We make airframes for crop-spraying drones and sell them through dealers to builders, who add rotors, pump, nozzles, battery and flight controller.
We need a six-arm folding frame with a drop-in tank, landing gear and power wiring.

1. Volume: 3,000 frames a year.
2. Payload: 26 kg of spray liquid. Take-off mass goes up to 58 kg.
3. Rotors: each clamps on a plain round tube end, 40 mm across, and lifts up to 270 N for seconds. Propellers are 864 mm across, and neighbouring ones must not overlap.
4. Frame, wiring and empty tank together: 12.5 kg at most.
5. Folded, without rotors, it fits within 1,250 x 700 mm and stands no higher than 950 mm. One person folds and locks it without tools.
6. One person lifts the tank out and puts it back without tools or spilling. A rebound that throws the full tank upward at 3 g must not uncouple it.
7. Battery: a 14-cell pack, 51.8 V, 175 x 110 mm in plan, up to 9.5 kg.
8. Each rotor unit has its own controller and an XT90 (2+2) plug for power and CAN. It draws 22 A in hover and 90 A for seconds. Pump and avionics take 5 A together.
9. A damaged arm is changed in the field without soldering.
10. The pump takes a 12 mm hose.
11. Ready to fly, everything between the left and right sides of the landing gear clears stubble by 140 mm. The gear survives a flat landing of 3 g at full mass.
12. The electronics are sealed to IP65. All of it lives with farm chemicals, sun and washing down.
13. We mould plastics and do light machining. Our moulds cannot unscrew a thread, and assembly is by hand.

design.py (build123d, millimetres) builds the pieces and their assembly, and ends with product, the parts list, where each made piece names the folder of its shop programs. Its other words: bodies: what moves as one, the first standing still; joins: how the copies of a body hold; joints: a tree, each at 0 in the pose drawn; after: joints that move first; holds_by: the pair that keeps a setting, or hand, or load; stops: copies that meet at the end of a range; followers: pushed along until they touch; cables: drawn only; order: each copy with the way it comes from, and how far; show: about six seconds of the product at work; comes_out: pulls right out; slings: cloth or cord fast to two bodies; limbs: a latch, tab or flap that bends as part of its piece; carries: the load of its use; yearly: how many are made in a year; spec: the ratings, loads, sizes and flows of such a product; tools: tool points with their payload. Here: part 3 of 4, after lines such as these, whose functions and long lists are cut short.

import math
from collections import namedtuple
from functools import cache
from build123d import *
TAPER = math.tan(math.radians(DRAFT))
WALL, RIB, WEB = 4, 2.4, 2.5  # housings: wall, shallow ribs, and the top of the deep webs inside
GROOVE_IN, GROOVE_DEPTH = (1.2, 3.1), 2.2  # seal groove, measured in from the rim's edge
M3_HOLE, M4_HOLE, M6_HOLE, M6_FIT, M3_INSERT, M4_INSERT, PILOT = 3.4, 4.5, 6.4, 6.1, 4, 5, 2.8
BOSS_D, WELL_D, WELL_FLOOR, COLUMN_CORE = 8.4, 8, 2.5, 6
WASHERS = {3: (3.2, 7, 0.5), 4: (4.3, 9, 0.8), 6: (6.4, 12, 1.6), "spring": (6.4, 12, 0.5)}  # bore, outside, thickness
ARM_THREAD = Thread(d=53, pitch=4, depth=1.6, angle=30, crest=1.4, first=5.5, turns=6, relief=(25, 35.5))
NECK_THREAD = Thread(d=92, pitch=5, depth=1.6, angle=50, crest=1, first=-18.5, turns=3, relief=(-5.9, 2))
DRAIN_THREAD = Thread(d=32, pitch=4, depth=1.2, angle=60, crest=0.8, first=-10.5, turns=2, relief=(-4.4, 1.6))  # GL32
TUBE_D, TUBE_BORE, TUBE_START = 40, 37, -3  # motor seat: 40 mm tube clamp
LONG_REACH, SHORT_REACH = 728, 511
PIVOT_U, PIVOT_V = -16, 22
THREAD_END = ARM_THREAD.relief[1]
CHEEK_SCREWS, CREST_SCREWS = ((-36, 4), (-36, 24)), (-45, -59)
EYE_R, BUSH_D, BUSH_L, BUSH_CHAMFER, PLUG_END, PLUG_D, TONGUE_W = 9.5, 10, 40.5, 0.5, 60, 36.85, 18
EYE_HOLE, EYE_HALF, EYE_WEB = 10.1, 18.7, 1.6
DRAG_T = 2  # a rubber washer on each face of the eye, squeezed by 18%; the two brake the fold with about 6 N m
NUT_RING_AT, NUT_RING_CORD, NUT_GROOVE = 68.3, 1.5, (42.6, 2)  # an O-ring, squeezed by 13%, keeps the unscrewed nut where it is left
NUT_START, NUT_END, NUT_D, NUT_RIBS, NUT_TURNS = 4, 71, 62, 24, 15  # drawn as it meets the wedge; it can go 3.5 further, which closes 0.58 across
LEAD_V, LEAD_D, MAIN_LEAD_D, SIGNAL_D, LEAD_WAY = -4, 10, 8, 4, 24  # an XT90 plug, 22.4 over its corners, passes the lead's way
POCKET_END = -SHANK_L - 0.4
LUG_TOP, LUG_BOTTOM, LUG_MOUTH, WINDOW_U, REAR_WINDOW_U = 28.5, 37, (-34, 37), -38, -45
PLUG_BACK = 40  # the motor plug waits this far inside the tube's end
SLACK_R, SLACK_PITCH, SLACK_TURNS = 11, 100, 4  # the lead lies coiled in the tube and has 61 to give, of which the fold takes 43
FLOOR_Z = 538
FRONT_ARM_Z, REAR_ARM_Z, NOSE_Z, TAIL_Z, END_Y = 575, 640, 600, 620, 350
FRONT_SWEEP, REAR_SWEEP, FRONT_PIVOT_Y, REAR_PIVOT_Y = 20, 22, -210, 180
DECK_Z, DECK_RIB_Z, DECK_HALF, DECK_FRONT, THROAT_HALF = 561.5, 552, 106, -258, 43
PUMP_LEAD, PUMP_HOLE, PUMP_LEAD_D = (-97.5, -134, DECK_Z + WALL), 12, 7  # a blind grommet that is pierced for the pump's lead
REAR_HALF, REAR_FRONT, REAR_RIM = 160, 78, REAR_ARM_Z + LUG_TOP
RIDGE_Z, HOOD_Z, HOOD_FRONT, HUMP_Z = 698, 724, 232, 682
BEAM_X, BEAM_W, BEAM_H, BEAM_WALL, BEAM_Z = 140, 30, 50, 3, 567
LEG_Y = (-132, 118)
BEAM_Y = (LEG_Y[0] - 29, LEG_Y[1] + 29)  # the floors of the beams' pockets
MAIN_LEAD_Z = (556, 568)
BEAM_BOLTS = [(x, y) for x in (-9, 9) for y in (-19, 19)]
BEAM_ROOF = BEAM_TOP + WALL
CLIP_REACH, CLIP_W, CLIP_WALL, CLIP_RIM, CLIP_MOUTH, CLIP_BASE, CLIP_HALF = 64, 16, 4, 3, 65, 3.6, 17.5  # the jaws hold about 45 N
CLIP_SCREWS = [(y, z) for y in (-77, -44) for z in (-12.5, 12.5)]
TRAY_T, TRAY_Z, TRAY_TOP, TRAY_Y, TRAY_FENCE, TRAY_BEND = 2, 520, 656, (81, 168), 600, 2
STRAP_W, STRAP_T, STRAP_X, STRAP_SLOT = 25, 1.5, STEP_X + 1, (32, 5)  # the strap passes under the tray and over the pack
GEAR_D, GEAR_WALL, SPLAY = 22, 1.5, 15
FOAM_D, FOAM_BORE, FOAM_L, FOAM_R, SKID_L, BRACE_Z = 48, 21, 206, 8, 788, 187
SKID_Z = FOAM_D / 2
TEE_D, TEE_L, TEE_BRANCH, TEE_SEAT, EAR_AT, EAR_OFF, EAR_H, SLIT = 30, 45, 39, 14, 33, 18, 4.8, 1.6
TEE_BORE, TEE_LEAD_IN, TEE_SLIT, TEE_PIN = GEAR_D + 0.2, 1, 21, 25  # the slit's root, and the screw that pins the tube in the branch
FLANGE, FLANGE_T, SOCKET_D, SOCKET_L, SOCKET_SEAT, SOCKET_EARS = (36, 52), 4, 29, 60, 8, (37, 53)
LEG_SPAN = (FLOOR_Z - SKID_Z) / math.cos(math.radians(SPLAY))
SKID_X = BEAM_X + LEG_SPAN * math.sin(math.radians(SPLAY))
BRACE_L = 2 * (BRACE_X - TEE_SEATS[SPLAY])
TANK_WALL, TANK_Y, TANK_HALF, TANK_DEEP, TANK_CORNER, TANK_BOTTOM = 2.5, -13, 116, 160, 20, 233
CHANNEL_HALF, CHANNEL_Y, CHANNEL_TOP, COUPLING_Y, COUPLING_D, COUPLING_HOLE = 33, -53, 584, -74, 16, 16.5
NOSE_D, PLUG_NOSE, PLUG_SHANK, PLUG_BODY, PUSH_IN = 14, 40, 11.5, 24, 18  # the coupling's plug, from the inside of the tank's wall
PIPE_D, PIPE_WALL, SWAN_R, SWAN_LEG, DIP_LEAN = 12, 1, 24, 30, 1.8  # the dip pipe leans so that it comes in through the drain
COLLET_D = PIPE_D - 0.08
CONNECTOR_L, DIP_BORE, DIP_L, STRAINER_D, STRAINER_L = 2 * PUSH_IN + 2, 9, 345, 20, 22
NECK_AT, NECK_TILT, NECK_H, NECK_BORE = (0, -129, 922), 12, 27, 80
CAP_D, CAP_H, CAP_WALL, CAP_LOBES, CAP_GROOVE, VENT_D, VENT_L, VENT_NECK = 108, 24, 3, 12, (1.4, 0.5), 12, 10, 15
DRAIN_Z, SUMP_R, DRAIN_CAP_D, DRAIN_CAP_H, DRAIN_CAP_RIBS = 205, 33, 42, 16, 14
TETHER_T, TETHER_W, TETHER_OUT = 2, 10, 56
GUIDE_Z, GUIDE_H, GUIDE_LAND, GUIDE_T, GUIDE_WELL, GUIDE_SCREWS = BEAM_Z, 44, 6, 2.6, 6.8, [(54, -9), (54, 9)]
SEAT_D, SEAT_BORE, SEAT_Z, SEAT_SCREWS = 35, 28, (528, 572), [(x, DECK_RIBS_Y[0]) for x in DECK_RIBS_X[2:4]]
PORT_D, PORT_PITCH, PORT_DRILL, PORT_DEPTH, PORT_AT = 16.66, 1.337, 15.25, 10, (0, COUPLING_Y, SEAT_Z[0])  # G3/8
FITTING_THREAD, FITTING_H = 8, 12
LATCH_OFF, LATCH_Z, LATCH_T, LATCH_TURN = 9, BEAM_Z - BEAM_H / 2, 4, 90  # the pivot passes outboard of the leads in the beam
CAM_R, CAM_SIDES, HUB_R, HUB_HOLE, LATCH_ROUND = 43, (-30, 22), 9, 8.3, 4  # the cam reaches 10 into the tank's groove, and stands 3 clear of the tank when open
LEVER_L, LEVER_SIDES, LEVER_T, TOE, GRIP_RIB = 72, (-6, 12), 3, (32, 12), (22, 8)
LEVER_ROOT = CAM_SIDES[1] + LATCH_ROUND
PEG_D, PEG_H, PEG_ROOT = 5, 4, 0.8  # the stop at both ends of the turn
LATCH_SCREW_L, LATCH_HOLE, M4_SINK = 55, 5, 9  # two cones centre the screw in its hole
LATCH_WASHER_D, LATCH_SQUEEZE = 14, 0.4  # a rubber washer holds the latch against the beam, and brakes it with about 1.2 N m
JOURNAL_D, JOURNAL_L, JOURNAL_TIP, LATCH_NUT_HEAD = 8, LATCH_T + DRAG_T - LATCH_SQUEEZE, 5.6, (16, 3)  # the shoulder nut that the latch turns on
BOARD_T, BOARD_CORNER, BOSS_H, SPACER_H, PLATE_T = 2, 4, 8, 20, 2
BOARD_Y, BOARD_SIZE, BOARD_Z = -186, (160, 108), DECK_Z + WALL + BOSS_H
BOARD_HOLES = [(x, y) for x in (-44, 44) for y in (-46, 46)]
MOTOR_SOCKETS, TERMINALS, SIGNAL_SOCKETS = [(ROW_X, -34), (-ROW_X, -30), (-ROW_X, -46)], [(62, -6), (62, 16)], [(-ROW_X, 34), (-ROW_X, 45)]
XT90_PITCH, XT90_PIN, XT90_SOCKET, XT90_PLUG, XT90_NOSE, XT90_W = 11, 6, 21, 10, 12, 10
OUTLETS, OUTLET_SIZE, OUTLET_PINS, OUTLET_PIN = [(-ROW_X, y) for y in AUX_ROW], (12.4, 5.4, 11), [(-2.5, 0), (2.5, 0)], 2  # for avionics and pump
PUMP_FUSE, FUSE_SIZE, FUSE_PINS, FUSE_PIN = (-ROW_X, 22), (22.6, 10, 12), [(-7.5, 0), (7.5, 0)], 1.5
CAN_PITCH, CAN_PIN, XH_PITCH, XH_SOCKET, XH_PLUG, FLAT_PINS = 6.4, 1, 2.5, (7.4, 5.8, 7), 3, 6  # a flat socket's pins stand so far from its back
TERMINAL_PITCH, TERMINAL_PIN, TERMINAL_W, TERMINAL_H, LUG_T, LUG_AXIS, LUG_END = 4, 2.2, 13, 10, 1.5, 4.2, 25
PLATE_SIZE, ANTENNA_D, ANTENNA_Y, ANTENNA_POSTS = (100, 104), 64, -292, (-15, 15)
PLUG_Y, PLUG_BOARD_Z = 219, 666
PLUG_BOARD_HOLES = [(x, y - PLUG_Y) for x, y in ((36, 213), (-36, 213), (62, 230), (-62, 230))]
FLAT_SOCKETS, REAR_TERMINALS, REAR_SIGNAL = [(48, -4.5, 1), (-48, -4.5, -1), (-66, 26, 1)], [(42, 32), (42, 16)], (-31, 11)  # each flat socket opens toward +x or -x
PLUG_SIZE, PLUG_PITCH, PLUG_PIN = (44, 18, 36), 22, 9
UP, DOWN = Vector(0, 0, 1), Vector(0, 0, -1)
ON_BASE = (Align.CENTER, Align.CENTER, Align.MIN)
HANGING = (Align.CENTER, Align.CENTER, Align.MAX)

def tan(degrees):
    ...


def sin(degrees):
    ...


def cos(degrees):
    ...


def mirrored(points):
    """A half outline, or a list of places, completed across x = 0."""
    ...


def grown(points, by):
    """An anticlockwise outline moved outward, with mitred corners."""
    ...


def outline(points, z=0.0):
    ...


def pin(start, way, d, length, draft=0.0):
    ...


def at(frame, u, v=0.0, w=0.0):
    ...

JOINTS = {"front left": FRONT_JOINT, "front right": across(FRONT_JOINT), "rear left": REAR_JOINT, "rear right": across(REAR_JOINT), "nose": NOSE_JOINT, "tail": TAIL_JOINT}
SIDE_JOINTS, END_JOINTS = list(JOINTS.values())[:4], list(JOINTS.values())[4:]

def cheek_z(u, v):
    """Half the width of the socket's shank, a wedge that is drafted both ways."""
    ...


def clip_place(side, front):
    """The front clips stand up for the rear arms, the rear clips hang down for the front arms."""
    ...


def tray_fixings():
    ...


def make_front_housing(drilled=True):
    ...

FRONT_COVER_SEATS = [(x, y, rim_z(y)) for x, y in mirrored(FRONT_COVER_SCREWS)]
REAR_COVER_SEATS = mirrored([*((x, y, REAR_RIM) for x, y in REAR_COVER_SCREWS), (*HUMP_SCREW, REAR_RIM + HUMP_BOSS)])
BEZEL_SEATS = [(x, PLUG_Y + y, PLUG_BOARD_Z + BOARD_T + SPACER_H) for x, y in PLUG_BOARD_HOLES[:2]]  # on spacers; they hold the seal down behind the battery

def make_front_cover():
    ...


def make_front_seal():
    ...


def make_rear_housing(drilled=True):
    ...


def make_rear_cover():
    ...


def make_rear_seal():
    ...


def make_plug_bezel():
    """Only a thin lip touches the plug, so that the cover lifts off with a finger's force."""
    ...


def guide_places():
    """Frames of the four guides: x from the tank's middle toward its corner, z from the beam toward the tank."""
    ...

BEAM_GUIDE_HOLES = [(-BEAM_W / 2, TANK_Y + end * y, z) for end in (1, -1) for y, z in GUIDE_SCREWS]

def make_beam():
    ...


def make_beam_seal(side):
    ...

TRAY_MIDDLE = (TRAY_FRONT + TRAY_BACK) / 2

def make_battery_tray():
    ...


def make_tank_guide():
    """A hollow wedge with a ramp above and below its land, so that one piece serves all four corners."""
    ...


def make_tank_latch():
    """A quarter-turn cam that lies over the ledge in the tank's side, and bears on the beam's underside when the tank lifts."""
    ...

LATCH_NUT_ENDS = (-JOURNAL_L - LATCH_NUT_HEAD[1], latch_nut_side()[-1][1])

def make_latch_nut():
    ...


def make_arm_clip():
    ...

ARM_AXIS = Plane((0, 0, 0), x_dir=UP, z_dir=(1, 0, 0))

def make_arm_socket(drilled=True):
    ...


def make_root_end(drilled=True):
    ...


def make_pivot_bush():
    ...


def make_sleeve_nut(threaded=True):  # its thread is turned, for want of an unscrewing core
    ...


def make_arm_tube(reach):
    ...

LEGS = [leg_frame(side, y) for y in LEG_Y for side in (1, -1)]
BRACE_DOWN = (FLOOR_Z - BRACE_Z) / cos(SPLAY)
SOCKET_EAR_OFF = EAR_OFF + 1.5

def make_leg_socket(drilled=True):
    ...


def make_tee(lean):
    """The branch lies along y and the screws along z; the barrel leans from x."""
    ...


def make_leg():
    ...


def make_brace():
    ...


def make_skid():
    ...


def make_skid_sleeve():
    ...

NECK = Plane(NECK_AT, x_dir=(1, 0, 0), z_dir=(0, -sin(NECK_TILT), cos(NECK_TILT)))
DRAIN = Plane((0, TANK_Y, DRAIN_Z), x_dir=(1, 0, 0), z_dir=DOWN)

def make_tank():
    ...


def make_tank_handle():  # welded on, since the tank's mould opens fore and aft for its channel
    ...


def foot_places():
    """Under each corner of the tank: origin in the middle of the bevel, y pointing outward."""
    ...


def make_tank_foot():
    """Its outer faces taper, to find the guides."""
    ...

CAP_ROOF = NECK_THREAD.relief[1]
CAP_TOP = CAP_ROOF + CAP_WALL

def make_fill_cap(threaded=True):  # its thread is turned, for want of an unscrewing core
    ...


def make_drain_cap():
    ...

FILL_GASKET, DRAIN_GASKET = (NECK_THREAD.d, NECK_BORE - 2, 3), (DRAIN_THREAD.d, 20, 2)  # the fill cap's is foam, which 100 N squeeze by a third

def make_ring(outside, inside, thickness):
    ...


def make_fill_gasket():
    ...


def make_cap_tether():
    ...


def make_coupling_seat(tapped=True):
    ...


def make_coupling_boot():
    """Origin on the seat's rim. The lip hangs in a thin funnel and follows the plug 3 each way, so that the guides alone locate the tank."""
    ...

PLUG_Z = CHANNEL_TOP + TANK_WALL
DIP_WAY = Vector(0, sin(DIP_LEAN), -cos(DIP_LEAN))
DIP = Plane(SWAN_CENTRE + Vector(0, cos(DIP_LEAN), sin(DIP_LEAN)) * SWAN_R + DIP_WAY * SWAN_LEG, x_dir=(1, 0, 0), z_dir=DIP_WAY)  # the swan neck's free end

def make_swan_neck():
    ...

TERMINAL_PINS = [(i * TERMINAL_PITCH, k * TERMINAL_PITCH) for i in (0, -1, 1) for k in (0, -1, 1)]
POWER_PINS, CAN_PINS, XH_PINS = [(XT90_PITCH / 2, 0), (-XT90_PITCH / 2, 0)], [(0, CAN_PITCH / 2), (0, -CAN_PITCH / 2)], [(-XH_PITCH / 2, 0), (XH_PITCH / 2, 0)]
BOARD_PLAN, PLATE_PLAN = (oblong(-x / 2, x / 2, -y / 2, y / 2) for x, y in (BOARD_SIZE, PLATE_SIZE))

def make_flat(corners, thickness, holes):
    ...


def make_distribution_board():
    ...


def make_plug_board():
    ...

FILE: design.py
def make_equipment_plate():
    return make_flat(PLATE_PLAN, PLATE_T, [(BOARD_HOLES, M3_HOLE)])


def make_antenna_tray():
    with BuildPart() as tray:
        Cylinder(ANTENNA_D / 2, PLATE_T, align=ON_BASE)
        with Locations(*[(x, 0) for x in ANTENNA_POSTS]):
            Hole(M3_HOLE / 2)
    return tray.part


# ---- Bought parts
SCREW_HEADS = {"ISO4762": {3: (5.5, 3, 2.5), 4: (7, 4, 3), 6: (10, 6, 5)}, "ISO7380": {3: (5.7, 1.65, 2), 4: (7.6, 2.2, 2.5), 6: (10.5, 3.3, 4)}, "TAPPING": {2.9: (5.5, 2.4, 2), 3.5: (6.6, 2.9, 2.4)}}
LOCKNUTS = {3: (5.5, 2.4, 4), 4: (7, 3.2, 5), 6: (10, 5.2, 7)}


def make_screw(kind, d, length):
    head, high, key = SCREW_HEADS[kind][d]
    point = (0.8 * d, 0.1 * d) if kind == "TAPPING" else (0.12 * d, 0.38 * d)
    crown = [(head / 2, 0.9 * high), (head / 2 - 0.1 * high, high)] if kind == "ISO4762" else [(head / 2, 0.3 * high), (0.42 * head, 0.7 * high), (0.28 * head, high)]
    with BuildPart() as screw:
        with BuildSketch(Plane.XZ):
            Polygon((0, -length), (point[1], -length), (d / 2, point[0] - length), (d / 2, 0), (head / 2, 0), *crown, (0, high), align=None)
        revolve(axis=Axis.Z)
        with BuildSketch(Plane.XY.offset(high)):
            RegularPolygon(key / 2, 6, major_radius=False)
        extrude(amount=-0.55 * high, mode=Mode.SUBTRACT)
    return screw.part


def make_countersunk_screw(d, length, key):
    head = 2.24 * d  # ISO 10642
    with BuildPart() as screw:
        with BuildSketch(Plane.XZ):
            Polygon((0, -length), (0.4 * d, -length), (d / 2, 0.1 * d - length), (d / 2, (d - head) / 2), (head / 2, 0), (0, 0), align=None)
        revolve(axis=Axis.Z)
        with BuildSketch():
            RegularPolygon(key / 2, 6, major_radius=False)
        extrude(amount=-0.4 * d, mode=Mode.SUBTRACT)
    return screw.part


def make_locknut(d):
    flats, hexagon, high = LOCKNUTS[d]
    with BuildPart() as nut:
        with BuildSketch():
            RegularPolygon(flats / 2, 6, major_radius=False)
        extrude(amount=hexagon)
        Cylinder(flats * 0.46, high, align=ON_BASE)
        Hole(d / 2)
    return nut.part


def make_washer(d):
    bore, outside, thickness = WASHERS[d]
    with BuildPart() as washer:
        Cylinder(outside / 2, thickness, align=ON_BASE)
        Hole(bore / 2)
    return washer.part


def make_insert(d, length):
    with BuildPart() as insert:
        Cylinder((d + 1) / 2, length, align=HANGING)
        Hole(d / 2)
    return insert.part


def make_spacer():
    with BuildPart() as spacer:
        with BuildSketch():
            RegularPolygon(2.75, 6, major_radius=False)
        extrude(amount=SPACER_H)
        Cylinder(1.5, 6, align=HANGING)
        with Locations((0, 0, SPACER_H)):
            Hole(1.5, 8)
    return spacer.part


def make_round(profile):
    """A bought part of revolution, from its (radius, height) section."""
    with BuildPart() as part:
        with BuildSketch(Plane.XZ):
            Polygon(*profile, align=None)
        revolve(axis=Axis.Z)
    return part.part


def make_grommet(hole, lead, blind=False):
    r, bore = hole / 2, lead / 2
    return make_round([*([(0, 2), (0, 1.2), (bore, 1.2)] if blind else [(bore, 2)]), (bore, -6.6), (r - 0.5, -6.6), (r + 0.8, -4.6), (r + 0.8, -4.1), (r + 0.1, -4.1), (r + 0.1, 0), (r + 2, 0), (r + 1.5, 2)])


def make_vent():
    """Its neck holds the tether's eye."""
    return make_round([(1.5, 6), (1.5, -VENT_L), (VENT_D / 2, -VENT_L), (VENT_D / 2, 0), (VENT_NECK / 2, 0), (VENT_NECK / 2, TETHER_T + 0.2), (10, TETHER_T + 0.2), (10, 4.5), (8, 6)])


def make_coupling_plug():
    """Origin on the inside of the tank's wall: a push-in socket and a flange with its face seal above, an M16 shank and the plain nose below."""
    r, nose, socket = COUPLING_D / 2, NOSE_D / 2, COLLET_D / 2
    return make_round([(4.5, -PLUG_NOSE), (nose - 1.5, -PLUG_NOSE), (nose, 2.5 - PLUG_NOSE), (nose, -PLUG_SHANK), (r, -PLUG_SHANK), (r, 0), (13, 0), (13, 3), (10, 3), (10, PLUG_BODY),
                       (socket, PLUG_BODY), (socket, PLUG_BODY - PUSH_IN), (4.5, PLUG_BODY - PUSH_IN)])


def make_panel_nut(d, flats, high):
    with BuildPart() as nut:
        with BuildSketch():
            RegularPolygon(flats / 2, 6, major_radius=False)
        extrude(amount=high)
        Hole(d / 2)
    return nut.part


def make_nut_ring():
    with BuildPart() as o_ring:
        Torus((TUBE_D + NUT_GROOVE[0]) / 4, NUT_RING_CORD / 2)
    return o_ring.part


def make_pipe_connector():
    """Origin on the first pipe's end."""
    socket, far = COLLET_D / 2, CONNECTOR_L - 2 * PUSH_IN
    return make_round([(socket, -PUSH_IN), (10, -PUSH_IN), (10, far + PUSH_IN), (socket + 2, far + PUSH_IN), (socket, far + PUSH_IN - 2), (socket, far), (4.5, far), (4.5, 0), (socket, 0)])


def make_dip_pipe():
    return make_ring(PIPE_D, DIP_BORE, DIP_L)


def make_strainer():
    socket, r = COLLET_D / 2, STRAINER_D / 2
    with BuildPart() as strainer:
        add(make_round([(socket, -PUSH_IN), (r, -PUSH_IN), (r, STRAINER_L), (0, STRAINER_L), (0, STRAINER_L - 2), (r - 2, STRAINER_L - 2), (r - 2, 2), (4.5, 2), (4.5, 0), (socket, 0)]))
        with Locations((0, 0, STRAINER_L - 3)):
            Box(STRAINER_D, 8, 10, align=HANGING, mode=Mode.SUBTRACT)
            Box(8, STRAINER_D, 10, align=HANGING, mode=Mode.SUBTRACT)
    return strainer.part


def make_strap():
    with BuildPart() as strap:
        with BuildSketch(Plane.XZ):
            with Locations((0, -STRAP_T)):
                Rectangle(2 * STRAP_X + STRAP_T, TRAY_T + 5 * STRAP_T, align=(Align.CENTER, Align.MIN))
            Rectangle(2 * STRAP_X - STRAP_T, TRAY_T, align=(Align.CENTER, Align.MIN), mode=Mode.SUBTRACT)
        extrude(amount=STRAP_W / 2, both=True)
    return strap.part


def make_hose_fitting():
    """Short push-in stud for the pump's 12 mm hose, driven by a key in its bore; its thread points to -z."""
    r, socket = PORT_D / 2, PIPE_D / 2 + 0.1
    return make_round([(4.4, -FITTING_THREAD), (r, -FITTING_THREAD), (r, 0), (10, 0), (10, FITTING_H - 4), (8, FITTING_H - 3), (8, FITTING_H), (socket, FITTING_H), (socket, -5), (4.4, -5)])


def xt90_outline(less=0.0):
    return grown([(-10.5, -5), (7.5, -5), (10.5, -2), (10.5, 2), (7.5, 5), (-10.5, 5)], -less)


def solder_pins(places, hole):
    return [pin((x, y, 0), DOWN, hole - 0.2, BOARD_T + 1.5) for x, y in places]


FLAT_MOUTH = Plane((0, XT90_SOCKET - FLAT_PINS, XT90_W / 2), x_dir=(-1, 0, 0), z_dir=(0, 1, 0))


def make_motor_socket(mouth=Plane.XY.offset(XT90_SOCKET)):
    """Upright, or lying flat with its mouth toward +y."""
    with BuildPart() as socket:
        extrude(mouth * outline(xt90_outline()), -XT90_SOCKET)
        extrude(mouth * outline(xt90_outline(1)), -XT90_NOSE, mode=Mode.SUBTRACT)
        add(solder_pins(POWER_PINS, XT90_PIN) + solder_pins(CAN_PINS, CAN_PIN))
    return socket.part


def make_signal_socket(size=XH_SOCKET, pins=XH_PINS, hole=CAN_PIN):
    """The outlets are drawn the same way, in their own size."""
    wide, deep, high = size
    with BuildPart() as socket:
        Box(wide, deep, high, align=ON_BASE)
        with Locations((0, 0, high)):
            Box(wide - 1.6, deep - 1.6, high - 2, align=HANGING, mode=Mode.SUBTRACT)
        add(solder_pins(pins, hole))
    return socket.part


def make_pump_fuse():
    with BuildPart() as fuse:
        Box(*FUSE_SIZE, align=ON_BASE)
        add(solder_pins(FUSE_PINS, FUSE_PIN))
    return fuse.part


def make_signal_plug():
    wide, deep, high = XH_SOCKET
    with BuildPart() as plug:
        Box(wide - 0.1, deep - 0.1, XH_PLUG, align=ON_BASE)
        Box(wide - 1.56, deep - 1.56, high - 2, align=HANGING)
    return plug.part


def make_motor_plug():
    with BuildPart() as plug:
        extrude(outline(xt90_outline()), XT90_PLUG)
        extrude(outline(xt90_outline(0.98)), -XT90_NOSE)
    return plug.part


def make_plug_holder():
    with BuildPart() as holder:
        with BuildSketch():
            Circle(TUBE_BORE / 2 + 0.5)
            Polygon(*xt90_outline(0.5), align=None, mode=Mode.SUBTRACT)
        extrude(amount=XT90_PLUG)
    return holder.part


def make_terminal():
    with BuildPart() as terminal:
        Box(TERMINAL_W, TERMINAL_W, TERMINAL_H, align=ON_BASE)
        add(solder_pins(TERMINAL_PINS, TERMINAL_PIN))
        with Locations((0, 0, TERMINAL_H)):
            Hole(3, TERMINAL_H - 1)
    return terminal.part


LUG_MOUTHS = {"straight": Plane((LUG_END, 0, LUG_AXIS), z_dir=(1, 0, 0)), "angled": Plane((LUG_AXIS + 7, 0, LUG_END - 5))}


def make_cable_lug(kind):
    mouth = LUG_MOUTHS[kind]
    with BuildPart() as lug:
        with BuildSketch():
            with Locations((5, 0)):
                SlotCenterToCenter(10, 12)
            Circle(M6_HOLE / 2, mode=Mode.SUBTRACT)
        extrude(amount=LUG_T)
        add(pin(mouth.origin, -mouth.z_dir, 8.2, 15 if kind == "straight" else mouth.origin.Z - 1))
        add(pin(mouth.origin, -mouth.z_dir, 5.6, 12), mode=Mode.SUBTRACT)
    return lug.part


def make_battery_plug():
    with BuildPart() as plug:
        with BuildSketch():
            RectangleRounded(*PLUG_SIZE[:2], 3)
        extrude(amount=PLUG_SIZE[2])
        add(solder_pins(mirrored([(PLUG_PITCH / 2, 0)]), PLUG_PIN))
        with Locations(*[(s * PLUG_PITCH / 2, 0, PLUG_SIZE[2]) for s in (1, -1)]):
            Hole(5, 16)
    return plug.part


# ---- Where the copies sit
def seat(place, way):
    """A fastener's place: its head, or a nut's top, points along way."""
    return Plane(place, z_dir=way)


def sunk(places, by):
    return [place.offset(-by) for place in places]


def behind(places, grip):
    """The nuts of screws that pass through so much."""
    return [Plane(place.origin - place.z_dir * grip, x_dir=place.x_dir, z_dir=-place.z_dir) for place in places]


def washed(places, d):
    """The places of heads or nuts that stand on washers."""
    return sunk(places, -WASHERS[d][2])


def along_arm(frame, u, v=0.0):
    return Plane(at(frame, u, v), x_dir=frame.y_dir, z_dir=frame.x_dir)


def tee_frame(origin, barrel, toward):
    return Plane(origin, x_dir=barrel, z_dir=Vector(barrel).cross(toward))


def on_top(place, local):
    return Plane(place.location * local.location)


ARMS = list(JOINTS.values())
REACHES = [LONG_REACH] * len(SIDE_JOINTS) + [SHORT_REACH] * len(END_JOINTS)
PIVOTS = [Plane(at(f, PIVOT_U, PIVOT_V), x_dir=f.x_dir, z_dir=f.z_dir) for f in ARMS]
SNOUT_OUT = LUG_TOP + WASHERS[6][1] / 2 * TAPER
PIVOT_BOLTS = [seat(p.origin + UP * LUG_TOP, UP) for p in PIVOTS[:4]] + [seat(p.origin + Vector(SNOUT_OUT, 0, 0), (1, 0, 0)) for p in PIVOTS[4:]]
PIVOT_NUTS = behind(PIVOT_BOLTS[:4], 2 * LUG_TOP) + behind(PIVOT_BOLTS[4:], 2 * SNOUT_OUT)
DRAG_WASHERS = [seat(p.origin + p.z_dir * s * EYE_HALF, p.z_dir * s) for p in PIVOTS for s in (1, -1)]
SOCKET_FIXINGS = [[(seat(at(f, u, v, s * LUG_TOP), f.z_dir * s), LUG_TOP - cheek_z(u, v)) for s in (1, -1) for u, v in CHEEK_SCREWS] for f in SIDE_JOINTS]
SOCKET_FIXINGS += [[(seat(at(f, u, -LUG_TOP), UP), LUG_TOP - cheek_z(u, 0)) for u in CREST_SCREWS] for f in END_JOINTS]
SOCKET_SCREWS = [place for fixings in SOCKET_FIXINGS for place, _ in fixings]
SOCKET_INSERTS = [place.offset(-depth - 0.05) for fixings in SOCKET_FIXINGS for place, depth in fixings]
GROMMETS = behind([along_arm(f, POCKET_END, LEAD_V) for f in ARMS], WALL + 0.1)
ARM_PLUGS = [along_arm(f, reach - PLUG_BACK) for f, reach in zip(ARMS, REACHES)]

BEAM_SCREWS = [seat((leg.origin.X + x, leg.origin.Y + y, FLOOR_Z - FLANGE_T - 0.04), DOWN) for leg in LEGS for x, y in BEAM_BOLTS]
BEAM_NUTS = behind(BEAM_SCREWS, BEAM_ROOF - FLOOR_Z + FLANGE_T + 0.04)
LEG_SOCKETS = [Plane(leg.origin, x_dir=(math.copysign(1, leg.origin.X), 0, 0), z_dir=UP) for leg in LEGS]
CLAMP_SCREWS = [seat(at(leg, SOCKET_EAR_OFF, -EAR_H, -down), -leg.y_dir) for leg in LEGS for down in SOCKET_EARS]  # drawn up to 0.25 N m; the leg stands on a shoulder
BRACE_TEES = [tee_frame(at(leg, 0, 0, -BRACE_DOWN), UP, Vector(-math.copysign(1, leg.origin.X), 0, 0)) for leg in LEGS]
SKID_TEES = [tee_frame(at(leg, 0, 0, -LEG_SPAN), leg.y_dir, leg.z_dir) for leg in LEGS]
TEES = BRACE_TEES + SKID_TEES
LOCATORS = [seat(at(leg, 0, -SOCKET_D / 2, -SOCKET_EARS[0] - 8), -leg.y_dir) for leg in LEGS] + [seat(at(tee, 0, TEE_PIN, TEE_D / 2 - 0.2), tee.z_dir) for tee in TEES]
EAR_SCREWS = [on_top(tee, Plane((s * EAR_OFF, EAR_AT, EAR_H))) for tee in TEES for s in (1, -1)]  # drawn up to 0.3 N m; they only take up the play
CROSS_SCREWS = [tee.offset(TEE_D / 2 + 0.2) for tee in TEES]
BRACES = [Plane((-BRACE_L / 2, y, BRACE_Z), x_dir=DOWN, z_dir=(1, 0, 0)) for y in LEG_Y]
SKIDS = [Plane(at(leg, 0, 0, -LEG_SPAN) - Vector(0, SKID_L / 2 + LEG_Y[0], 0), x_dir=leg.z_dir, z_dir=(0, 1, 0)) for leg in LEGS[:2]]
SLEEVES = [seat((s * SKID_X, end * (SKID_L / 2 - FOAM_L), SKID_Z), (0, end, 0)) for s in (1, -1) for end in (-1, 1)]

CLIPS = [clip_place(side, front) for front in (True, False) for side in (1, -1)]
CLIP_INSERTS = [seat(at(clip, -CLIP_REACH, y, z), clip.x_dir) for clip in CLIPS for y, z in CLIP_SCREWS]
CLIP_FIXINGS = sunk(CLIP_INSERTS, 0.09 - CLIP_BASE)
BEAM_SEALS = {side: [Plane((s * BEAM_X, y, BEAM_Z), x_dir=(-way, 0, 0), z_dir=(0, way, 0)) for y, way in zip(BEAM_Y, (1, -1))] for side, s in (("left", 1), ("right", -1))}
GUIDE_FIXINGS = [seat(at(guide, x, y, GUIDE_T), guide.z_dir) for guide in guide_places() for x, y in GUIDE_SCREWS]
LATCHES = {side: Plane((s * (BEAM_X + LATCH_OFF), TANK_Y, LATCH_Z), x_dir=(-s, 0, 0), z_dir=UP) for side, s in (("left", 1), ("right", -1))}
COVER_INSERTS = [seat(place, UP) for place in FRONT_COVER_SEATS + REAR_COVER_SEATS]
COVER_FIXINGS = [seat(Vector(place) + UP * WELL_FLOOR, UP) for place in FRONT_COVER_SEATS + REAR_COVER_SEATS + BEZEL_SEATS]
BOARD_INSERTS = [seat((x, BOARD_Y + y, BOARD_Z), UP) for x, y in BOARD_HOLES] + [seat((x, ANTENNA_Y, NOSE_Z + LUG_TOP + BOSS_H), UP) for x in ANTENNA_POSTS]
PLUG_INSERTS = [seat((x, PLUG_Y + y, PLUG_BOARD_Z), UP) for x, y in PLUG_BOARD_HOLES]
SPACERS = sunk(BOARD_INSERTS[:4], -BOARD_T) + BOARD_INSERTS[4:] + sunk(BOARD_INSERTS[:4], -BOARD_T - SPACER_H - PLATE_T) + sunk(PLUG_INSERTS[:2], -BOARD_T)
PLATE_SCREWS = sunk(SPACERS[4:10], -SPACER_H - PLATE_T) + sunk(PLUG_INSERTS[2:], -BOARD_T)
FRONT_BOARD, REAR_BOARD = Vector(0, BOARD_Y, BOARD_Z + BOARD_T), Vector(0, PLUG_Y, PLUG_BOARD_Z + BOARD_T)  # the origins of the boards' top faces
SOCKETS = [Plane(FRONT_BOARD + place) for place in MOTOR_SOCKETS]
LYING_SOCKETS = [Plane(REAR_BOARD + (x, y), x_dir=(0, -way, 0), z_dir=UP) for x, y, way in FLAT_SOCKETS]
MOTOR_PLUGS = sunk(SOCKETS, -XT90_SOCKET) + [on_top(socket, FLAT_MOUTH) for socket in LYING_SOCKETS]
TERMINAL_TOPS = [Plane(board + (x, y, TERMINAL_H)) for board, places in ((FRONT_BOARD, TERMINALS), (REAR_BOARD, REAR_TERMINALS)) for x, y in places]
CAN_SOCKETS = [Plane(FRONT_BOARD + SIGNAL_SOCKETS[0]), Plane(REAR_BOARD + REAR_SIGNAL), Plane(FRONT_BOARD + SIGNAL_SOCKETS[1])]
CAN_PLUGS = sunk(CAN_SOCKETS[:2], -XH_SOCKET[2])
PORT = seat(PORT_AT, DOWN)
DIP_START = DIP.offset(CONNECTOR_L - 2 * PUSH_IN)
STRAINER = DIP_START.offset(DIP_L)


def hanging_angle(frame, brace_y):
    """The fold at which the nose or tail arm lies against the cross brace."""
    pivot = at(frame, PIVOT_U, PIVOT_V)
    run, drop = abs(pivot.Y - brace_y), pivot.Z - BRACE_Z
    return round(90 + math.degrees(math.atan2(run, drop) + math.asin((PIVOT_V - (TUBE_D + GEAR_D) / 2) / math.hypot(run, drop))), 2)


FOLDS = [90 + FRONT_SWEEP] * 2 + [90 + REAR_SWEEP] * 2 + [hanging_angle(frame, y) for frame, y in zip(END_JOINTS, LEG_Y)]

if __name__ == "__main__":
    def copies(piece, places):
        return [place.location * piece for place in places]

    front_housing, rear_housing, tank, insert_m3, insert_m4 = make_front_housing(), make_rear_housing(), make_tank(), make_insert(3, 4), make_insert(4, 4)
    locknut_m3, locknut_m4, screw_m3, washer_m4 = make_locknut(3), make_locknut(4), make_screw("ISO7380", 3, 8), make_washer(4)
    here = Location()
    assembly = Compound(children=[
        here * front_housing,  # Front housing-1
        here * rear_housing,  # Rear housing-1
        here * make_front_cover(),  # Front cover-1
        here * make_rear_cover(),  # Rear cover-1
        here * make_front_seal(),  # Front seal-1
        Pos(0, 0, REAR_RIM - GROOVE_DEPTH) * make_rear_seal(),  # Rear seal-1
        Pos(0, PLUG_Y, RIDGE_Z) * make_plug_bezel(),  # Plug bezel-1
        *copies(insert_m3, COVER_INSERTS),  # Cover insert
        *copies(make_washer(3), COVER_FIXINGS),  # Cover washer
        *copies(screw_m3, washed(COVER_FIXINGS, 3)),  # Cover screw
        *copies(make_beam(), [Plane((s * BEAM_X, 0, BEAM_Z), x_dir=(s, 0, 0), z_dir=UP * s) for s in (1, -1)]),  # Beam
        *copies(make_beam_seal("left"), BEAM_SEALS["left"]),  # Left beam seal
        *copies(make_beam_seal("right"), BEAM_SEALS["right"]),  # Right beam seal
        *copies(washer_m4, BEAM_SCREWS),  # Beam washer
        *copies(make_screw("ISO4762", 4, 70), washed(BEAM_SCREWS, 4)),  # Beam bolt
        *copies(washer_m4, BEAM_NUTS),  # Sealing washer
        *copies(locknut_m4, washed(BEAM_NUTS, 4)),  # Beam nut
        here * make_battery_tray(),  # Battery tray-1
        Pos(0, TRAY_MIDDLE, TRAY_Z) * make_strap(),  # Battery strap-1
        *copies(insert_m4, tray_fixings()),  # Tray insert
        *copies(make_screw("ISO7380", 4, 6), sunk(tray_fixings(), -TRAY_T)),  # Tray screw
        *copies(make_tank_guide(), guide_places()),  # Tank guide
        *copies(screw_m3, GUIDE_FIXINGS),  # Guide screw
        *copies(make_tank_latch(), LATCHES.values()),  # Tank latch
        *copies(make_ring(LATCH_WASHER_D, JOURNAL_D + 0.2, DRAG_T), sunk(LATCHES.values(), JOURNAL_L)),  # Latch washer
        *copies(make_latch_nut(), LATCHES.values()),  # Latch nut
        *copies(make_countersunk_screw(4, LATCH_SCREW_L, 2.5), sunk(LATCHES.values(), -BEAM_H)),  # Latch screw
        *copies(make_arm_clip(), CLIPS),  # Arm clip
        *copies(insert_m4, CLIP_INSERTS),  # Clip insert
        *copies(make_screw("ISO7380", 4, 8), CLIP_FIXINGS),  # Clip screw
        here * make_coupling_seat(),  # Coupling seat-1
        Pos(0, COUPLING_Y, SEAT_Z[1]) * make_coupling_boot(),  # Coupling boot-1
        *copies(make_screw("TAPPING", 3.5, 13), [seat((x, y, DECK_RIB_Z - 3.5), DOWN) for x, y in SEAT_SCREWS]),  # Seat screw
        PORT.location * make_hose_fitting(),  # Hose fitting-1
        *copies(make_arm_socket(), ARMS),  # Arm socket
        *copies(insert_m4, SOCKET_INSERTS),  # Socket insert
        *copies(washer_m4, SOCKET_SCREWS),  # Socket washer
        *copies(make_screw("ISO7380", 4, 10), washed(SOCKET_SCREWS, 4)),  # Socket screw
        *copies(make_grommet(LEAD_WAY, LEAD_D), GROMMETS),  # Grommet
        Pos(PUMP_LEAD) * make_grommet(PUMP_HOLE, PUMP_LEAD_D, blind=True),  # Blind grommet-1
        *copies(make_arm_tube(LONG_REACH), SIDE_JOINTS),  # Long tube
        *copies(make_arm_tube(SHORT_REACH), END_JOINTS),  # Short tube
        *copies(make_root_end(), ARMS),  # Root end
        *copies(make_pivot_bush(), PIVOTS),  # Pivot bush
        *copies(make_ring(2 * EYE_R, BUSH_D + 0.2, DRAG_T), DRAG_WASHERS),  # Drag washer
        *copies(make_washer(6), PIVOT_BOLTS + PIVOT_NUTS),  # Pivot washer
        *copies(make_screw("ISO4762", 6, 70), washed(PIVOT_BOLTS, 6)),  # Pivot bolt
        *copies(make_locknut(6), washed(PIVOT_NUTS, 6)),  # Pivot nut
        *copies(make_sleeve_nut(), [on_top(frame, ARM_AXIS) for frame in ARMS]),  # Sleeve nut
        *copies(make_nut_ring(), [along_arm(frame, NUT_RING_AT) for frame in ARMS]),  # Nut ring
        *copies(make_plug_holder(), ARM_PLUGS),  # Plug holder
        *copies(make_motor_plug(), [Plane(p.origin + p.z_dir * XT90_PLUG, x_dir=p.x_dir, z_dir=-p.z_dir) for p in ARM_PLUGS]),  # Arm plug
        *copies(make_leg_socket(), LEG_SOCKETS),  # Leg socket
        *copies(make_screw("ISO4762", 4, 16), CLAMP_SCREWS),  # Clamp screw
        *copies(locknut_m4, behind(CLAMP_SCREWS, 2 * EAR_H)),  # Clamp nut
        *copies(make_screw("TAPPING", 2.9, 9.5), LOCATORS),  # Locating screw
        *copies(make_leg(), sunk(LEGS, LEG_SPAN - TEE_SEAT)),  # Leg
        *copies(make_brace(), BRACES),  # Cross brace
        *copies(make_skid(), SKIDS),  # Skid
        *copies(make_tee(SPLAY), BRACE_TEES),  # Brace tee
        *copies(make_tee(0), SKID_TEES),  # Skid tee
        *copies(make_screw("ISO4762", 3, 16), EAR_SCREWS),  # Ear screw
        *copies(locknut_m3, behind(EAR_SCREWS, 2 * EAR_H)),  # Ear nut
        *copies(make_screw("ISO7380", 3, 35), CROSS_SCREWS),  # Cross screw
        *copies(locknut_m3, behind(CROSS_SCREWS, TEE_D + 0.4)),  # Cross nut
        *copies(make_skid_sleeve(), SLEEVES),  # Skid sleeve
        here * tank,  # Tank-1
        here * make_tank_handle(),  # Tank handle-1
        *copies(make_tank_foot(), foot_places()),  # Tank foot
        NECK.location * make_fill_cap(),  # Fill cap-1
        NECK.offset(CAP_ROOF - FILL_GASKET[2]).location * make_fill_gasket(),  # Fill gasket-1
        NECK.location * make_cap_tether(),  # Cap tether-1
        NECK.offset(CAP_TOP).location * make_vent(),  # Vent-1
        NECK.offset(CAP_ROOF - 5).location * make_panel_nut(VENT_D, 17, 5),  # Vent nut-1
        DRAIN.location * make_drain_cap(),  # Drain cap-1
        DRAIN.offset(DRAIN_THREAD.relief[1] - DRAIN_GASKET[2]).location * make_ring(*DRAIN_GASKET),  # Drain gasket-1
        Pos(0, COUPLING_Y, PLUG_Z) * make_coupling_plug(),  # Coupling plug-1
        Pos(0, COUPLING_Y, CHANNEL_TOP - 6) * make_panel_nut(COUPLING_D, 22, 6),  # Coupling nut-1
        here * make_swan_neck(),  # Swan neck-1
        DIP.location * make_pipe_connector(),  # Pipe connector-1
        DIP_START.location * make_dip_pipe(),  # Dip pipe-1
        STRAINER.location * make_strainer(),  # Strainer-1
        *copies(insert_m3, BOARD_INSERTS + PLUG_INSERTS),  # Board insert
        Pos(0, BOARD_Y, BOARD_Z) * make_distribution_board(),  # Distribution board-1
        *copies(make_motor_socket(), SOCKETS),  # Motor socket
        *copies(make_motor_socket(FLAT_MOUTH), LYING_SOCKETS),  # Flat socket
        *copies(make_motor_plug(), MOTOR_PLUGS),  # Motor plug
        *copies(make_signal_socket(), CAN_SOCKETS),  # Signal socket
        *copies(make_signal_plug(), CAN_PLUGS),  # Signal plug
        *copies(make_signal_socket(OUTLET_SIZE, OUTLET_PINS, OUTLET_PIN), [Plane(FRONT_BOARD + place) for place in OUTLETS]),  # Outlet
        Pos(FRONT_BOARD + PUMP_FUSE) * make_pump_fuse(),  # Pump fuse-1
        *copies(make_terminal(), sunk(TERMINAL_TOPS, TERMINAL_H)),  # Terminal
        *copies(make_cable_lug("angled"), TERMINAL_TOPS[:2]),  # Angled lug
        *copies(make_cable_lug("straight"), TERMINAL_TOPS[2:]),  # Straight lug
        *copies(make_washer("spring"), sunk(TERMINAL_TOPS, -LUG_T)),  # Spring washer
        *copies(make_screw("ISO7380", 6, 10), washed(sunk(TERMINAL_TOPS, -LUG_T), "spring")),  # Terminal screw
        *copies(make_spacer(), SPACERS),  # Spacer
        *copies(make_equipment_plate(), [Plane(FRONT_BOARD + UP * (SPACER_H + k * (SPACER_H + PLATE_T))) for k in (0, 1)]),  # Equipment plate
        Pos(0, ANTENNA_Y, NOSE_Z + LUG_TOP + BOSS_H + SPACER_H) * make_antenna_tray(),  # Antenna tray-1
        *copies(make_screw("ISO7380", 3, 6), PLATE_SCREWS),  # Plate screw
        Pos(0, PLUG_Y, PLUG_BOARD_Z) * make_plug_board(),  # Plug board-1
        Pos(REAR_BOARD) * make_battery_plug(),  # Battery plug-1
    ])


def named(piece, numbers):
    return [f"{piece}-{n + 1}" for n in (range(numbers) if isinstance(numbers, int) else numbers)]

def put(copy, way=None, travel=40, **more):
    return {"put": [copy] if isinstance(copy, str) else copy, **({"from": list(way), "travel": travel} if way is not None else {}), **more}


def put_each(piece, places, travel=20, only=None, back=False):
    """Steps that bring copies in along their own axes, those of one direction together."""
    ways = {}
    for n in range(len(places)) if only is None else only:
        ways.setdefault(tuple(round(c, 6) + 0.0 for c in places[n].z_dir * (-1 if back else 1)), []).append(n)
    return [put(named(piece, numbers), way, travel) for way, numbers in ways.items()]


def group(name, steps, way, travel, **more):
    return [{"group": name, "steps": steps}, put("@" + name, way, travel, **more)]


def made(folder, material, finish, **more):
    return {"folder": folder, "material": material, "finish": finish, **more}


def bought(name, finish=None, material=None, grams=None, **more):
    return {"bought": name, **{k: v for k, v in (("finish", finish), ("material", material), ("grams", grams)) if v}, **more}


def thread(male, d, pitch, start, end):
    return {"male": male, "d": d, "pitch": pitch, "from": list(start), "to": list(end)}


NYLON, BLACK, ORANGE, ANODISED, CARBON = "PA6-GF30", "black plastic", "#f07a22 plastic", "black anodised", "#232325 plastic"
STAINLESS = "stainless steel 304"
STRONG_NYLON = "PA6-GF50"  # for the parts that the rotors' thrust loads hardest
TUBES = named("Long tube", 4) + named("Short tube", 2)
SIPHON = ["Coupling plug-1", "Swan neck-1", "Pipe connector-1", "Dip pipe-1", "Strainer-1"]
NUT_OFF = 360 * NUT_TURNS
INSERT_SOCKET = [k for k, fixings in enumerate(SOCKET_FIXINGS) for _ in fixings]
STOPPERS = named("Arm clip", (2, 3, 0, 1)) + named("Cross brace", 2)
JAWS = {"far jaw": ([[-25, 6.5, -9], [25, 27, 9]], (-21.2, 6.5), 1, 4.2), "near jaw": ([[-22.4, -27, -9], [25, -10.5, 9]], (-19.5, -10.5), -1, 4.2)}  # box, root, way it opens, degrees
LEVER_BOX, LEVER_BEND = [[-HUB_R, LEVER_ROOT, -LATCH_T - GRIP_RIB[1]], [CAM_R, LEVER_L + 1, PEG_H]], 3.3  # the part of a latch that springs, and by how many degrees


def folded(short):
    """Nose and tail arms hang; the side arms stand so many degrees short of their clips' seats."""
    return {f"{name} fold": 90 if frame in END_JOINTS else angle - short for (name, frame), angle in zip(JOINTS.items(), FOLDS)}


def latches(angle):
    return {f"{side} latch turn": angle for side in LATCHES}


def arm_steps(k, frame):
    """The arm comes with its lead and both plugs; the split grommet closes round the lead from inside."""
    inserts, place = [n for n, socket in enumerate(INSERT_SOCKET) if socket == k], PIVOT_BOLTS[k]
    return [*group(f"socket {k + 1}", [put(f"Arm socket-{k + 1}"), *put_each("Socket insert", SOCKET_INSERTS, 10, inserts)], frame.x_dir, 90),
            *put_each("Socket washer", SOCKET_SCREWS, 20, inserts), *put_each("Socket screw", SOCKET_SCREWS, 20, inserts),
            *group(f"arm {k + 1}", [put(TUBES[k]), put(f"Root end-{k + 1}", -frame.x_dir, 70), put(f"Pivot bush-{k + 1}", frame.z_dir, 45), *put_each("Drag washer", DRAG_WASHERS, 10, (2 * k, 2 * k + 1)),
                                    *group(f"plug {k + 1}", [put(f"Plug holder-{k + 1}"), put(f"Arm plug-{k + 1}", frame.x_dir, 25)], frame.x_dir, PLUG_BACK + 10)], frame.x_dir, 90),
            put(f"Pivot washer-{k + 1}", place.z_dir, 20), put(f"Pivot bolt-{k + 1}", place.z_dir, 75), put(f"Pivot washer-{k + 7}", -place.z_dir, 20), put(f"Pivot nut-{k + 1}", -place.z_dir, 20),
            {"group": f"nut {k + 1}", "steps": [put(f"Sleeve nut-{k + 1}"), put(f"Nut ring-{k + 1}", frame.x_dir, 10)]},
            put(f"@nut {k + 1}", path=[list(frame.x_dir * way) for way in (THREAD_END + 1, REACHES[k])], lead=ARM_THREAD.pitch, at=list(frame.origin)), put(f"Grommet-{k + 1}", -frame.x_dir, 8)]


def trestle_steps(end):
    """Two legs with their brace, tees and sockets. Each tee is pinned as soon as it is on; the sockets stay free until they are bolted to the frame."""
    legs = (2 * end, 2 * end + 1)
    steps = [put(f"Cross brace-{end + 1}")]
    for k in legs:
        up, pinned = LEGS[k].z_dir, lambda n: put_each("Locating screw", LOCATORS, 15, [n])
        steps += [put(f"Brace tee-{k + 1}", -BRACE_TEES[k].y_dir, 30), *pinned(k + 4),
                  put(f"Leg-{k + 1}", up, LEG_SPAN - BRACE_DOWN + TEE_L), *put_each("Cross screw", CROSS_SCREWS, 40, [k]), *put_each("Cross nut", CROSS_SCREWS, 12, [k], True),
                  put(f"Leg socket-{k + 1}", up, 60), put(f"Skid tee-{k + 1}", -up, 30), *pinned(k + 8)]
    ears = [2 * k + n + m for k in legs for n in (0, 1) for m in (0, 8)]
    return [*steps, *put_each("Ear screw", EAR_SCREWS, 20, ears), *put_each("Ear nut", EAR_SCREWS, 12, ears, True)]


FRONT_INSERTS, COVER_SCREW_COUNT = len(FRONT_COVER_SEATS), len(COVER_FIXINGS)
SIPHON_WAY = [[0, 0, 176], [0, -74, 115], [0, -5, 40], [0, 0, 80]]  # out of its hole, across, and up through the neck
ORDER = [
    put("Front housing-1"), put(named("Cover insert", FRONT_INSERTS) + named("Board insert", 6), UP, 10), *put_each("Clip insert", CLIP_INSERTS, 10, range(8)),
    put("Blind grommet-1", UP, 20), put(["Left beam seal-1", "Right beam seal-1"], (0, 1, 0), 70), put(named("Beam", 2), (0, 1, 0), 70),
    *group("rear", [put("Rear housing-1"), put(named("Cover insert", range(FRONT_INSERTS, len(COVER_INSERTS))) + named("Board insert", range(6, 10)), UP, 10), *put_each("Tray insert", tray_fixings(), 10),
                    *put_each("Clip insert", CLIP_INSERTS, 10, range(8, 16)), put(["Left beam seal-2", "Right beam seal-2"], (0, -1, 0), 80)], (0, 1, 0), 80),
    *group("seat", [put("Coupling seat-1"), put("Coupling boot-1", UP, 15), put("Hose fitting-1", DOWN, 15)], DOWN, 45), put(named("Seat screw", 2), DOWN, 50),
    *group("front legs", trestle_steps(0), DOWN, 30), *group("rear legs", trestle_steps(1), DOWN, 30),
    *put_each("Beam washer", BEAM_SCREWS, 10), *put_each("Beam bolt", BEAM_SCREWS, 75), *put_each("Sealing washer", BEAM_NUTS, 20), *put_each("Beam nut", BEAM_NUTS, 20),
    *put_each("Locating screw", LOCATORS, 15, range(4)), *put_each("Clamp screw", CLAMP_SCREWS), *put_each("Clamp nut", CLAMP_SCREWS, 12, back=True),
    put(named("Skid", 2), (0, -1, 0), 560), *put_each("Cross screw", CROSS_SCREWS, 40, range(4, 8)), *put_each("Cross nut", CROSS_SCREWS, 12, range(4, 8), True), *put_each("Skid sleeve", SLEEVES, FOAM_L + 5),
    *put_each("Tank guide", guide_places(), 30), *put_each("Guide screw", GUIDE_FIXINGS, 40),
    *[step for n in (1, 2) for step in (*group(f"latch {n}", [put(f"Latch nut-{n}"), put(f"Latch washer-{n}", UP, 10), put(f"Tank latch-{n}", UP, 10)], DOWN, 20),
                                        put(f"Latch screw-{n}", UP, LATCH_SCREW_L + 5))],
    put("Battery tray-1", DOWN, 150), *put_each("Tray screw", tray_fixings(), 15), put("Battery strap-1", in_place="threaded"),
    *[put(name, clip.x_dir, 20) for name, clip in zip(named("Arm clip", 4), CLIPS)], *put_each("Clip screw", CLIP_FIXINGS, 15),
    *[step for k, frame in enumerate(ARMS) for step in arm_steps(k, frame)],
    *group("distribution", [put("Distribution board-1"), put(named("Motor socket", 3) + named("Terminal", 2) + named("Signal socket", (0, 2)) + named("Outlet", 2) + ["Pump fuse-1"], UP, 10)], UP, 130),
    *group("battery plug", [put("Plug board-1"), put(["Battery plug-1", "Signal socket-2", *named("Flat socket", 3), *named("Terminal", (2, 3))], UP, 10)], UP, 20),
    put(named("Spacer", (*range(6), 10, 11)) + named("Plate screw", (6, 7)), UP, 15),
    put(named("Angled lug", 2) + named("Straight lug", 2), UP, 20), put(named("Spring washer", 4), UP, 10), put(named("Terminal screw", 4), UP, 15),
    *put_each("Motor plug", MOTOR_PLUGS, XT90_NOSE + 2), put(named("Signal plug", 2), UP, 15),
    put("Equipment plate-1", UP, 100), put(named("Spacer", range(6, 10)), UP, 15), put(["Equipment plate-2", "Antenna tray-1"], UP, 80), put(named("Plate screw", 6), UP, 15),
    put(["Front seal-1", "Rear seal-1"], UP, 10), put("Front cover-1", UP, 100), put("Rear cover-1", UP, 60), put("Plug bezel-1", UP, 20),
    put(named("Cover washer", COVER_SCREW_COUNT), UP, 50), put(named("Cover screw", COVER_SCREW_COUNT), UP, 50),
    # The latches stand open while the tank drops in, and are shut last
    *group("tank", [put("Tank-1"), put("Tank handle-1", UP, 10), put(named("Tank foot", 4), DOWN, 10),
                    {"group": "siphon", "steps": [put("Coupling plug-1"), put("Swan neck-1", UP, PUSH_IN + 5), put("Pipe connector-1", DIP_WAY, PUSH_IN + 5)]},
                    put("@siphon", path=SIPHON_WAY), put("Coupling nut-1", DOWN, PLUG_NOSE),  # the plug is drawn in through the neck on a cord, and its nut is done up from outside
                    *group("dip", [put("Dip pipe-1"), put("Strainer-1", DIP_WAY, PUSH_IN + 5)], DIP_WAY, DIP_L + 60),
                    *group("drain", [put("Drain cap-1"), put("Drain gasket-1", UP, 20)], DOWN, DRAIN_CAP_H, lead=DRAIN_THREAD.pitch, at=list(DRAIN.origin)),
                    *group("cap", [put("Fill cap-1"), put("Fill gasket-1", -NECK.z_dir, 30), put("Vent-1", NECK.z_dir, 15), put("Vent nut-1", -NECK.z_dir, 30)],
                           NECK.z_dir, CAP_H, lead=NECK_THREAD.pitch, at=list(NECK_AT)),
                    put("Cap tether-1", in_place="tied")], UP, 580),  # the tether's eyes are stretched over neck and vent
]


def bent(start, route, end, d):
    """A lead's points and directions. Its route is the straight run from the start, its corners, and the straight run into the end; each bend has three diameters' radius."""
    first, *corners, last = route
    points, r = [start.origin, start.offset(first).origin, *map(Vector, corners), end.offset(-last).origin, end.origin], 3 * d + 0.5
    ways = [(b - a).normalized() for a, b in zip(points, points[1:])]
    line = [(start.origin, start.z_dir)]
    for corner, a, b in zip(points[1:], ways, ways[1:]):
        half = a.get_angle(b) / 2
        for point, way in ((corner - a * r * tan(half), a), (corner + (b - a).normalized() * r * (1 / cos(half) - 1), (a + b).normalized()), (corner + b * r * tan(half), b)):
            if min((point - other).length for other in (line[-1][0], end.origin)) > d / 2:
                line.append((point, way))
    return [*line, (end.origin, end.z_dir)]


def on_body(body, line):
    return [[body, list(point), list(way)] for point, way in line]


def slack_coil(angle):
    """A point of the coil, which opens over its first turn and closes over its last."""
    r = SLACK_R * sin(min(angle, 360 * SLACK_TURNS - angle, 360) / 4) ** 2
    return PLUG_END + SLACK_PITCH * angle / 360, r * cos(angle), r * sin(angle)


def motor_lead(k, plug, route):
    """From its plug on a board through the grommet and the joint, then coiled along the tube to the arm's plug."""
    name, frame = list(JOINTS.items())[k]
    straight, coil = lambda u, v=0: (at(frame, u, v), frame.x_dir), lambda angle: at(frame, *slack_coil(angle))
    in_body = [*bent(MOTOR_PLUGS[plug].offset(XT90_PLUG), route, along_arm(frame, POCKET_END - 2, LEAD_V), LEAD_D), straight(POCKET_END + 6, LEAD_V)]
    in_arm = [straight(TUBE_START - 4), *((coil(a), (coil(a + 1) - coil(a - 1)).normalized()) for a in range(0, 360 * SLACK_TURNS + 1, 60)), straight(REACHES[k] - PLUG_BACK)]
    return {"d": LEAD_D, "finish": "black rubber", "through": on_body("frame", in_body) + on_body(f"{name} arm", in_arm)}


def beam_lead(ends, x, z, d, colour, *routes):
    """From the front board through a beam to the rear board."""
    front, rear = (bent(end, route, seat((x, y - 2 * way, z), (0, way, 0)), d) for end, route, y, way in zip(ends, routes, BEAM_Y, (1, -1)))
    return {"d": d, "finish": f"{colour} rubber", "through": on_body("frame", front + [(point, -way) for point, way in reversed(rear)])}


LUG_ENDS = [[on_top(TERMINAL_TOPS[n + 2 * k], LUG_MOUTHS[kind]) for k, kind in enumerate(("angled", "straight"))] for n in range(2)]
# One rail: 51.8 V (58.8 V full) from the builder's 14-cell pack; 137 A in hover, 545 A for seconds at full thrust, over a battery plug for 300 A and 600 A for seconds.
# Each rotor (22 A in hover, 90 A for seconds) has an XT90 (2+2) socket and one sleeved lead of two 4 mm2 cores and a twisted CAN pair, which ends in the plug in its arm,
# where the builder's rotor unit with its own controller is connected. The CAN bus that commands them starts at the spare signal socket, which takes the builder's flight controller,
# and reaches the plug board through the right beam. The rotors' path has no fuse, which would drop the aircraft: the pack and the rotor controllers carry its protection. Unplugging the pack stops all.
CABLES = [
    motor_lead(0, 0, [8, (43, -245, 675), (129, -224, 668), 46]),
    motor_lead(1, 1, [14, (-83, -188, 651), (-120, -167, 611), 26]),
    *(motor_lead(k, k + 1, [10, (side * 105, 199, 673), (side * 117, 182, 647), 9]) for k, side in ((2, 1), (3, -1))),
    motor_lead(4, 2, [8, (-48, -239, 650), (-11, -245, 628), 18]),
    motor_lead(5, 5, [20, (-8, 245, 654), (-3, 249, 638), 11]),
    beam_lead(LUG_ENDS[0], BEAM_X, MAIN_LEAD_Z[0], MAIN_LEAD_D, "black", [15, (102, -200, 636), (124, -203, 614), 26], [10, (126, 208, 679), (133, 193, 665), (137, 188, 584), 11]),
    beam_lead(LUG_ENDS[1], BEAM_X, MAIN_LEAD_Z[1], MAIN_LEAD_D, "red", [22, (104, -179, 631), (126, -188, 614), 24], [8, (126, 198, 683), (118, 193, 636), (138, 175, 595), 19]),
    beam_lead(sunk(CAN_PLUGS, -XH_PLUG), -BEAM_X, MAIN_LEAD_Z[1], SIGNAL_D, "grey", [7, (-86, -160, 608), (-126, -178, 578), 9], [14, (-64, 218, 688), (-109, 204, 677), (-133, 178, 610), 8]),
]

product = {
    "name": "Six-arm agricultural spraying drone frame",
    "yearly": 3000,
    "pieces": {
        "Front housing": made("front_housing", STRONG_NYLON, BLACK),
        "Rear housing": made("rear_housing", STRONG_NYLON, BLACK),
        "Front cover": made("front_cover", "ASA", ORANGE),
        "Rear cover": made("rear_cover", "ASA", ORANGE),
        "Front seal": made("front_seal", "silicone", "black rubber"),
        "Rear seal": made("rear_seal", "silicone", "black rubber"),
        "Plug bezel": made("plug_bezel", "rubber EPDM", "black rubber"),
        "Beam": made("beam", "aluminium 6063-T6", ANODISED, threads=[thread(False, 3, 0.5, place, Vector(place) + Vector(BEAM_WALL, 0, 0)) for place in BEAM_GUIDE_HOLES]),
        "Left beam seal": made("left_beam_seal", "foam", "black rubber"),  # closed-cell EPDM
        "Right beam seal": made("right_beam_seal", "foam", "black rubber"),
        "Battery tray": made("battery_tray", "aluminium 5052-H32", ANODISED),
        "Tank guide": made("tank_guide", NYLON, BLACK),
        "Tank latch": made("tank_latch", NYLON, BLACK),
        "Latch nut": made("latch_nut", "aluminium 6061-T6", ANODISED, threads=[thread(False, 4, 0.7, *((0, 0, z) for z in LATCH_NUT_ENDS))]),
        "Arm clip": made("arm_clip", NYLON, BLACK),
        "Coupling seat": made("coupling_seat", NYLON, BLACK, threads=[thread(False, PORT_D, PORT_PITCH, PORT_AT, Vector(PORT_AT) + UP * PORT_DEPTH)]),
        "Arm socket": made("arm_socket", NYLON, BLACK),
        "Root end": made("root_end", STRONG_NYLON, BLACK),
        "Sleeve nut": made("sleeve_nut", NYLON, BLACK),
        "Pivot bush": made("pivot_bush", "brass C360", "brass"),
        "Leg socket": made("leg_socket", NYLON, BLACK),
        "Brace tee": made("brace_tee", NYLON, BLACK),
        "Skid tee": made("skid_tee", NYLON, BLACK),
        "Leg": made("leg", "aluminium 6061-T6", ANODISED),
        "Cross brace": made("cross_brace", "aluminium 6061-T6", ANODISED),
        "Skid": made("skid", "aluminium 6061-T6", ANODISED),
        "Skid sleeve": made("skid_sleeve", "foam", "black rubber"),
        "Tank": made("tank", "HDPE", "white plastic"),
        "Tank handle": made("tank_handle", "HDPE", "white plastic"),
        "Tank foot": made("tank_foot", "HDPE", BLACK),
        "Fill cap": made("fill_cap", "PP", BLACK),
        "Fill gasket": made("fill_gasket", "foam", "black rubber"),
        "Coupling boot": made("coupling_boot", "rubber FKM", "black rubber"),
        "Swan neck": made("swan_neck", STAINLESS, "stainless steel"),
        "Cap tether": made("cap_tether", "rubber EPDM", "black rubber"),
        "Distribution board": made("distribution_board", "FR4", "green"),
        "Plug board": made("plug_board", "FR4", "green"),
        "Equipment plate": made("equipment_plate", "phenolic laminate", "dark grey plastic"),
        "Antenna tray": made("antenna_tray", "phenolic laminate", "dark grey plastic"),
        "Long tube": bought(f"woven carbon fibre tube 40 x 37, {LONG_REACH - TUBE_START} long", CARBON, "carbon fibre", 205),
        "Short tube": bought(f"woven carbon fibre tube 40 x 37, {SHORT_REACH - TUBE_START} long", CARBON, "carbon fibre", 144),
        "Hose fitting": bought("straight push-in stud G3/8 with hexagon socket, 12 mm tube, with face seal", BLACK, "acetal (POM)", 8, threads=[thread(True, PORT_D, PORT_PITCH, (0, 0, 0), (0, 0, -FITTING_THREAD))]),
        "Coupling plug": bought("bulkhead coupling plug M16 with sprung valve (10 N when open) and face seal, push-in for 12 mm tube", BLACK, "PP", 14, threads=[thread(True, COUPLING_D, 1.5, (0, 0, 0), (0, 0, -PLUG_SHANK))]),
        "Coupling nut": bought("plastic panel nut M16 x 1.5", BLACK, "PP", 2, threads=[thread(False, COUPLING_D, 1.5, (0, 0, 0), (0, 0, 6))]),
        "Pipe connector": bought("straight push-in connector for 12 mm tube", "white plastic", "PP", 9),
        "Dip pipe": bought(f"rigid PP tube 12 x 9, {DIP_L} long", "white plastic", "PP", 15),
        "Strainer": bought("push-in suction strainer for 12 mm tube, 50 mesh", "white plastic", "PP", 6),
        "Drain cap": bought("screw cap GL32", BLACK, "PP", 8),
        "Drain gasket": bought("flat gasket for a GL32 cap, EPDM", "black rubber", "rubber EPDM", 1),
        "Drag washer": bought("rubber washer 10 x 19 x 2, EPDM 70 Shore A", "black rubber", "rubber EPDM", 0.5),
        "Latch washer": bought("rubber washer 8 x 14 x 2, EPDM 60 Shore A", "black rubber", "rubber EPDM", 0.2),
        "Nut ring": bought("O-ring 40 x 1.5, silicone 50 Shore A", "black rubber", "silicone", 0.3),
        "Battery strap": bought("hook-and-loop battery strap 25 x 1000, polyester webbing, 600 N", "black plastic", "fabric", 30),
        "Vent": bought("breather valve M12 x 1 with face seal, 10 L/min", BLACK, "PP", 3, threads=[thread(True, VENT_D, 1, (0, 0, 0), (0, 0, -VENT_L))]),
        "Vent nut": bought("plastic panel nut M12 x 1", BLACK, "PP", 1, threads=[thread(False, VENT_D, 1, (0, 0, 0), (0, 0, 5))]),
        "Grommet": bought("split rubber grommet for a 24 mm hole, 10 mm cable, 4 mm panel", "black rubber", "rubber", 4),
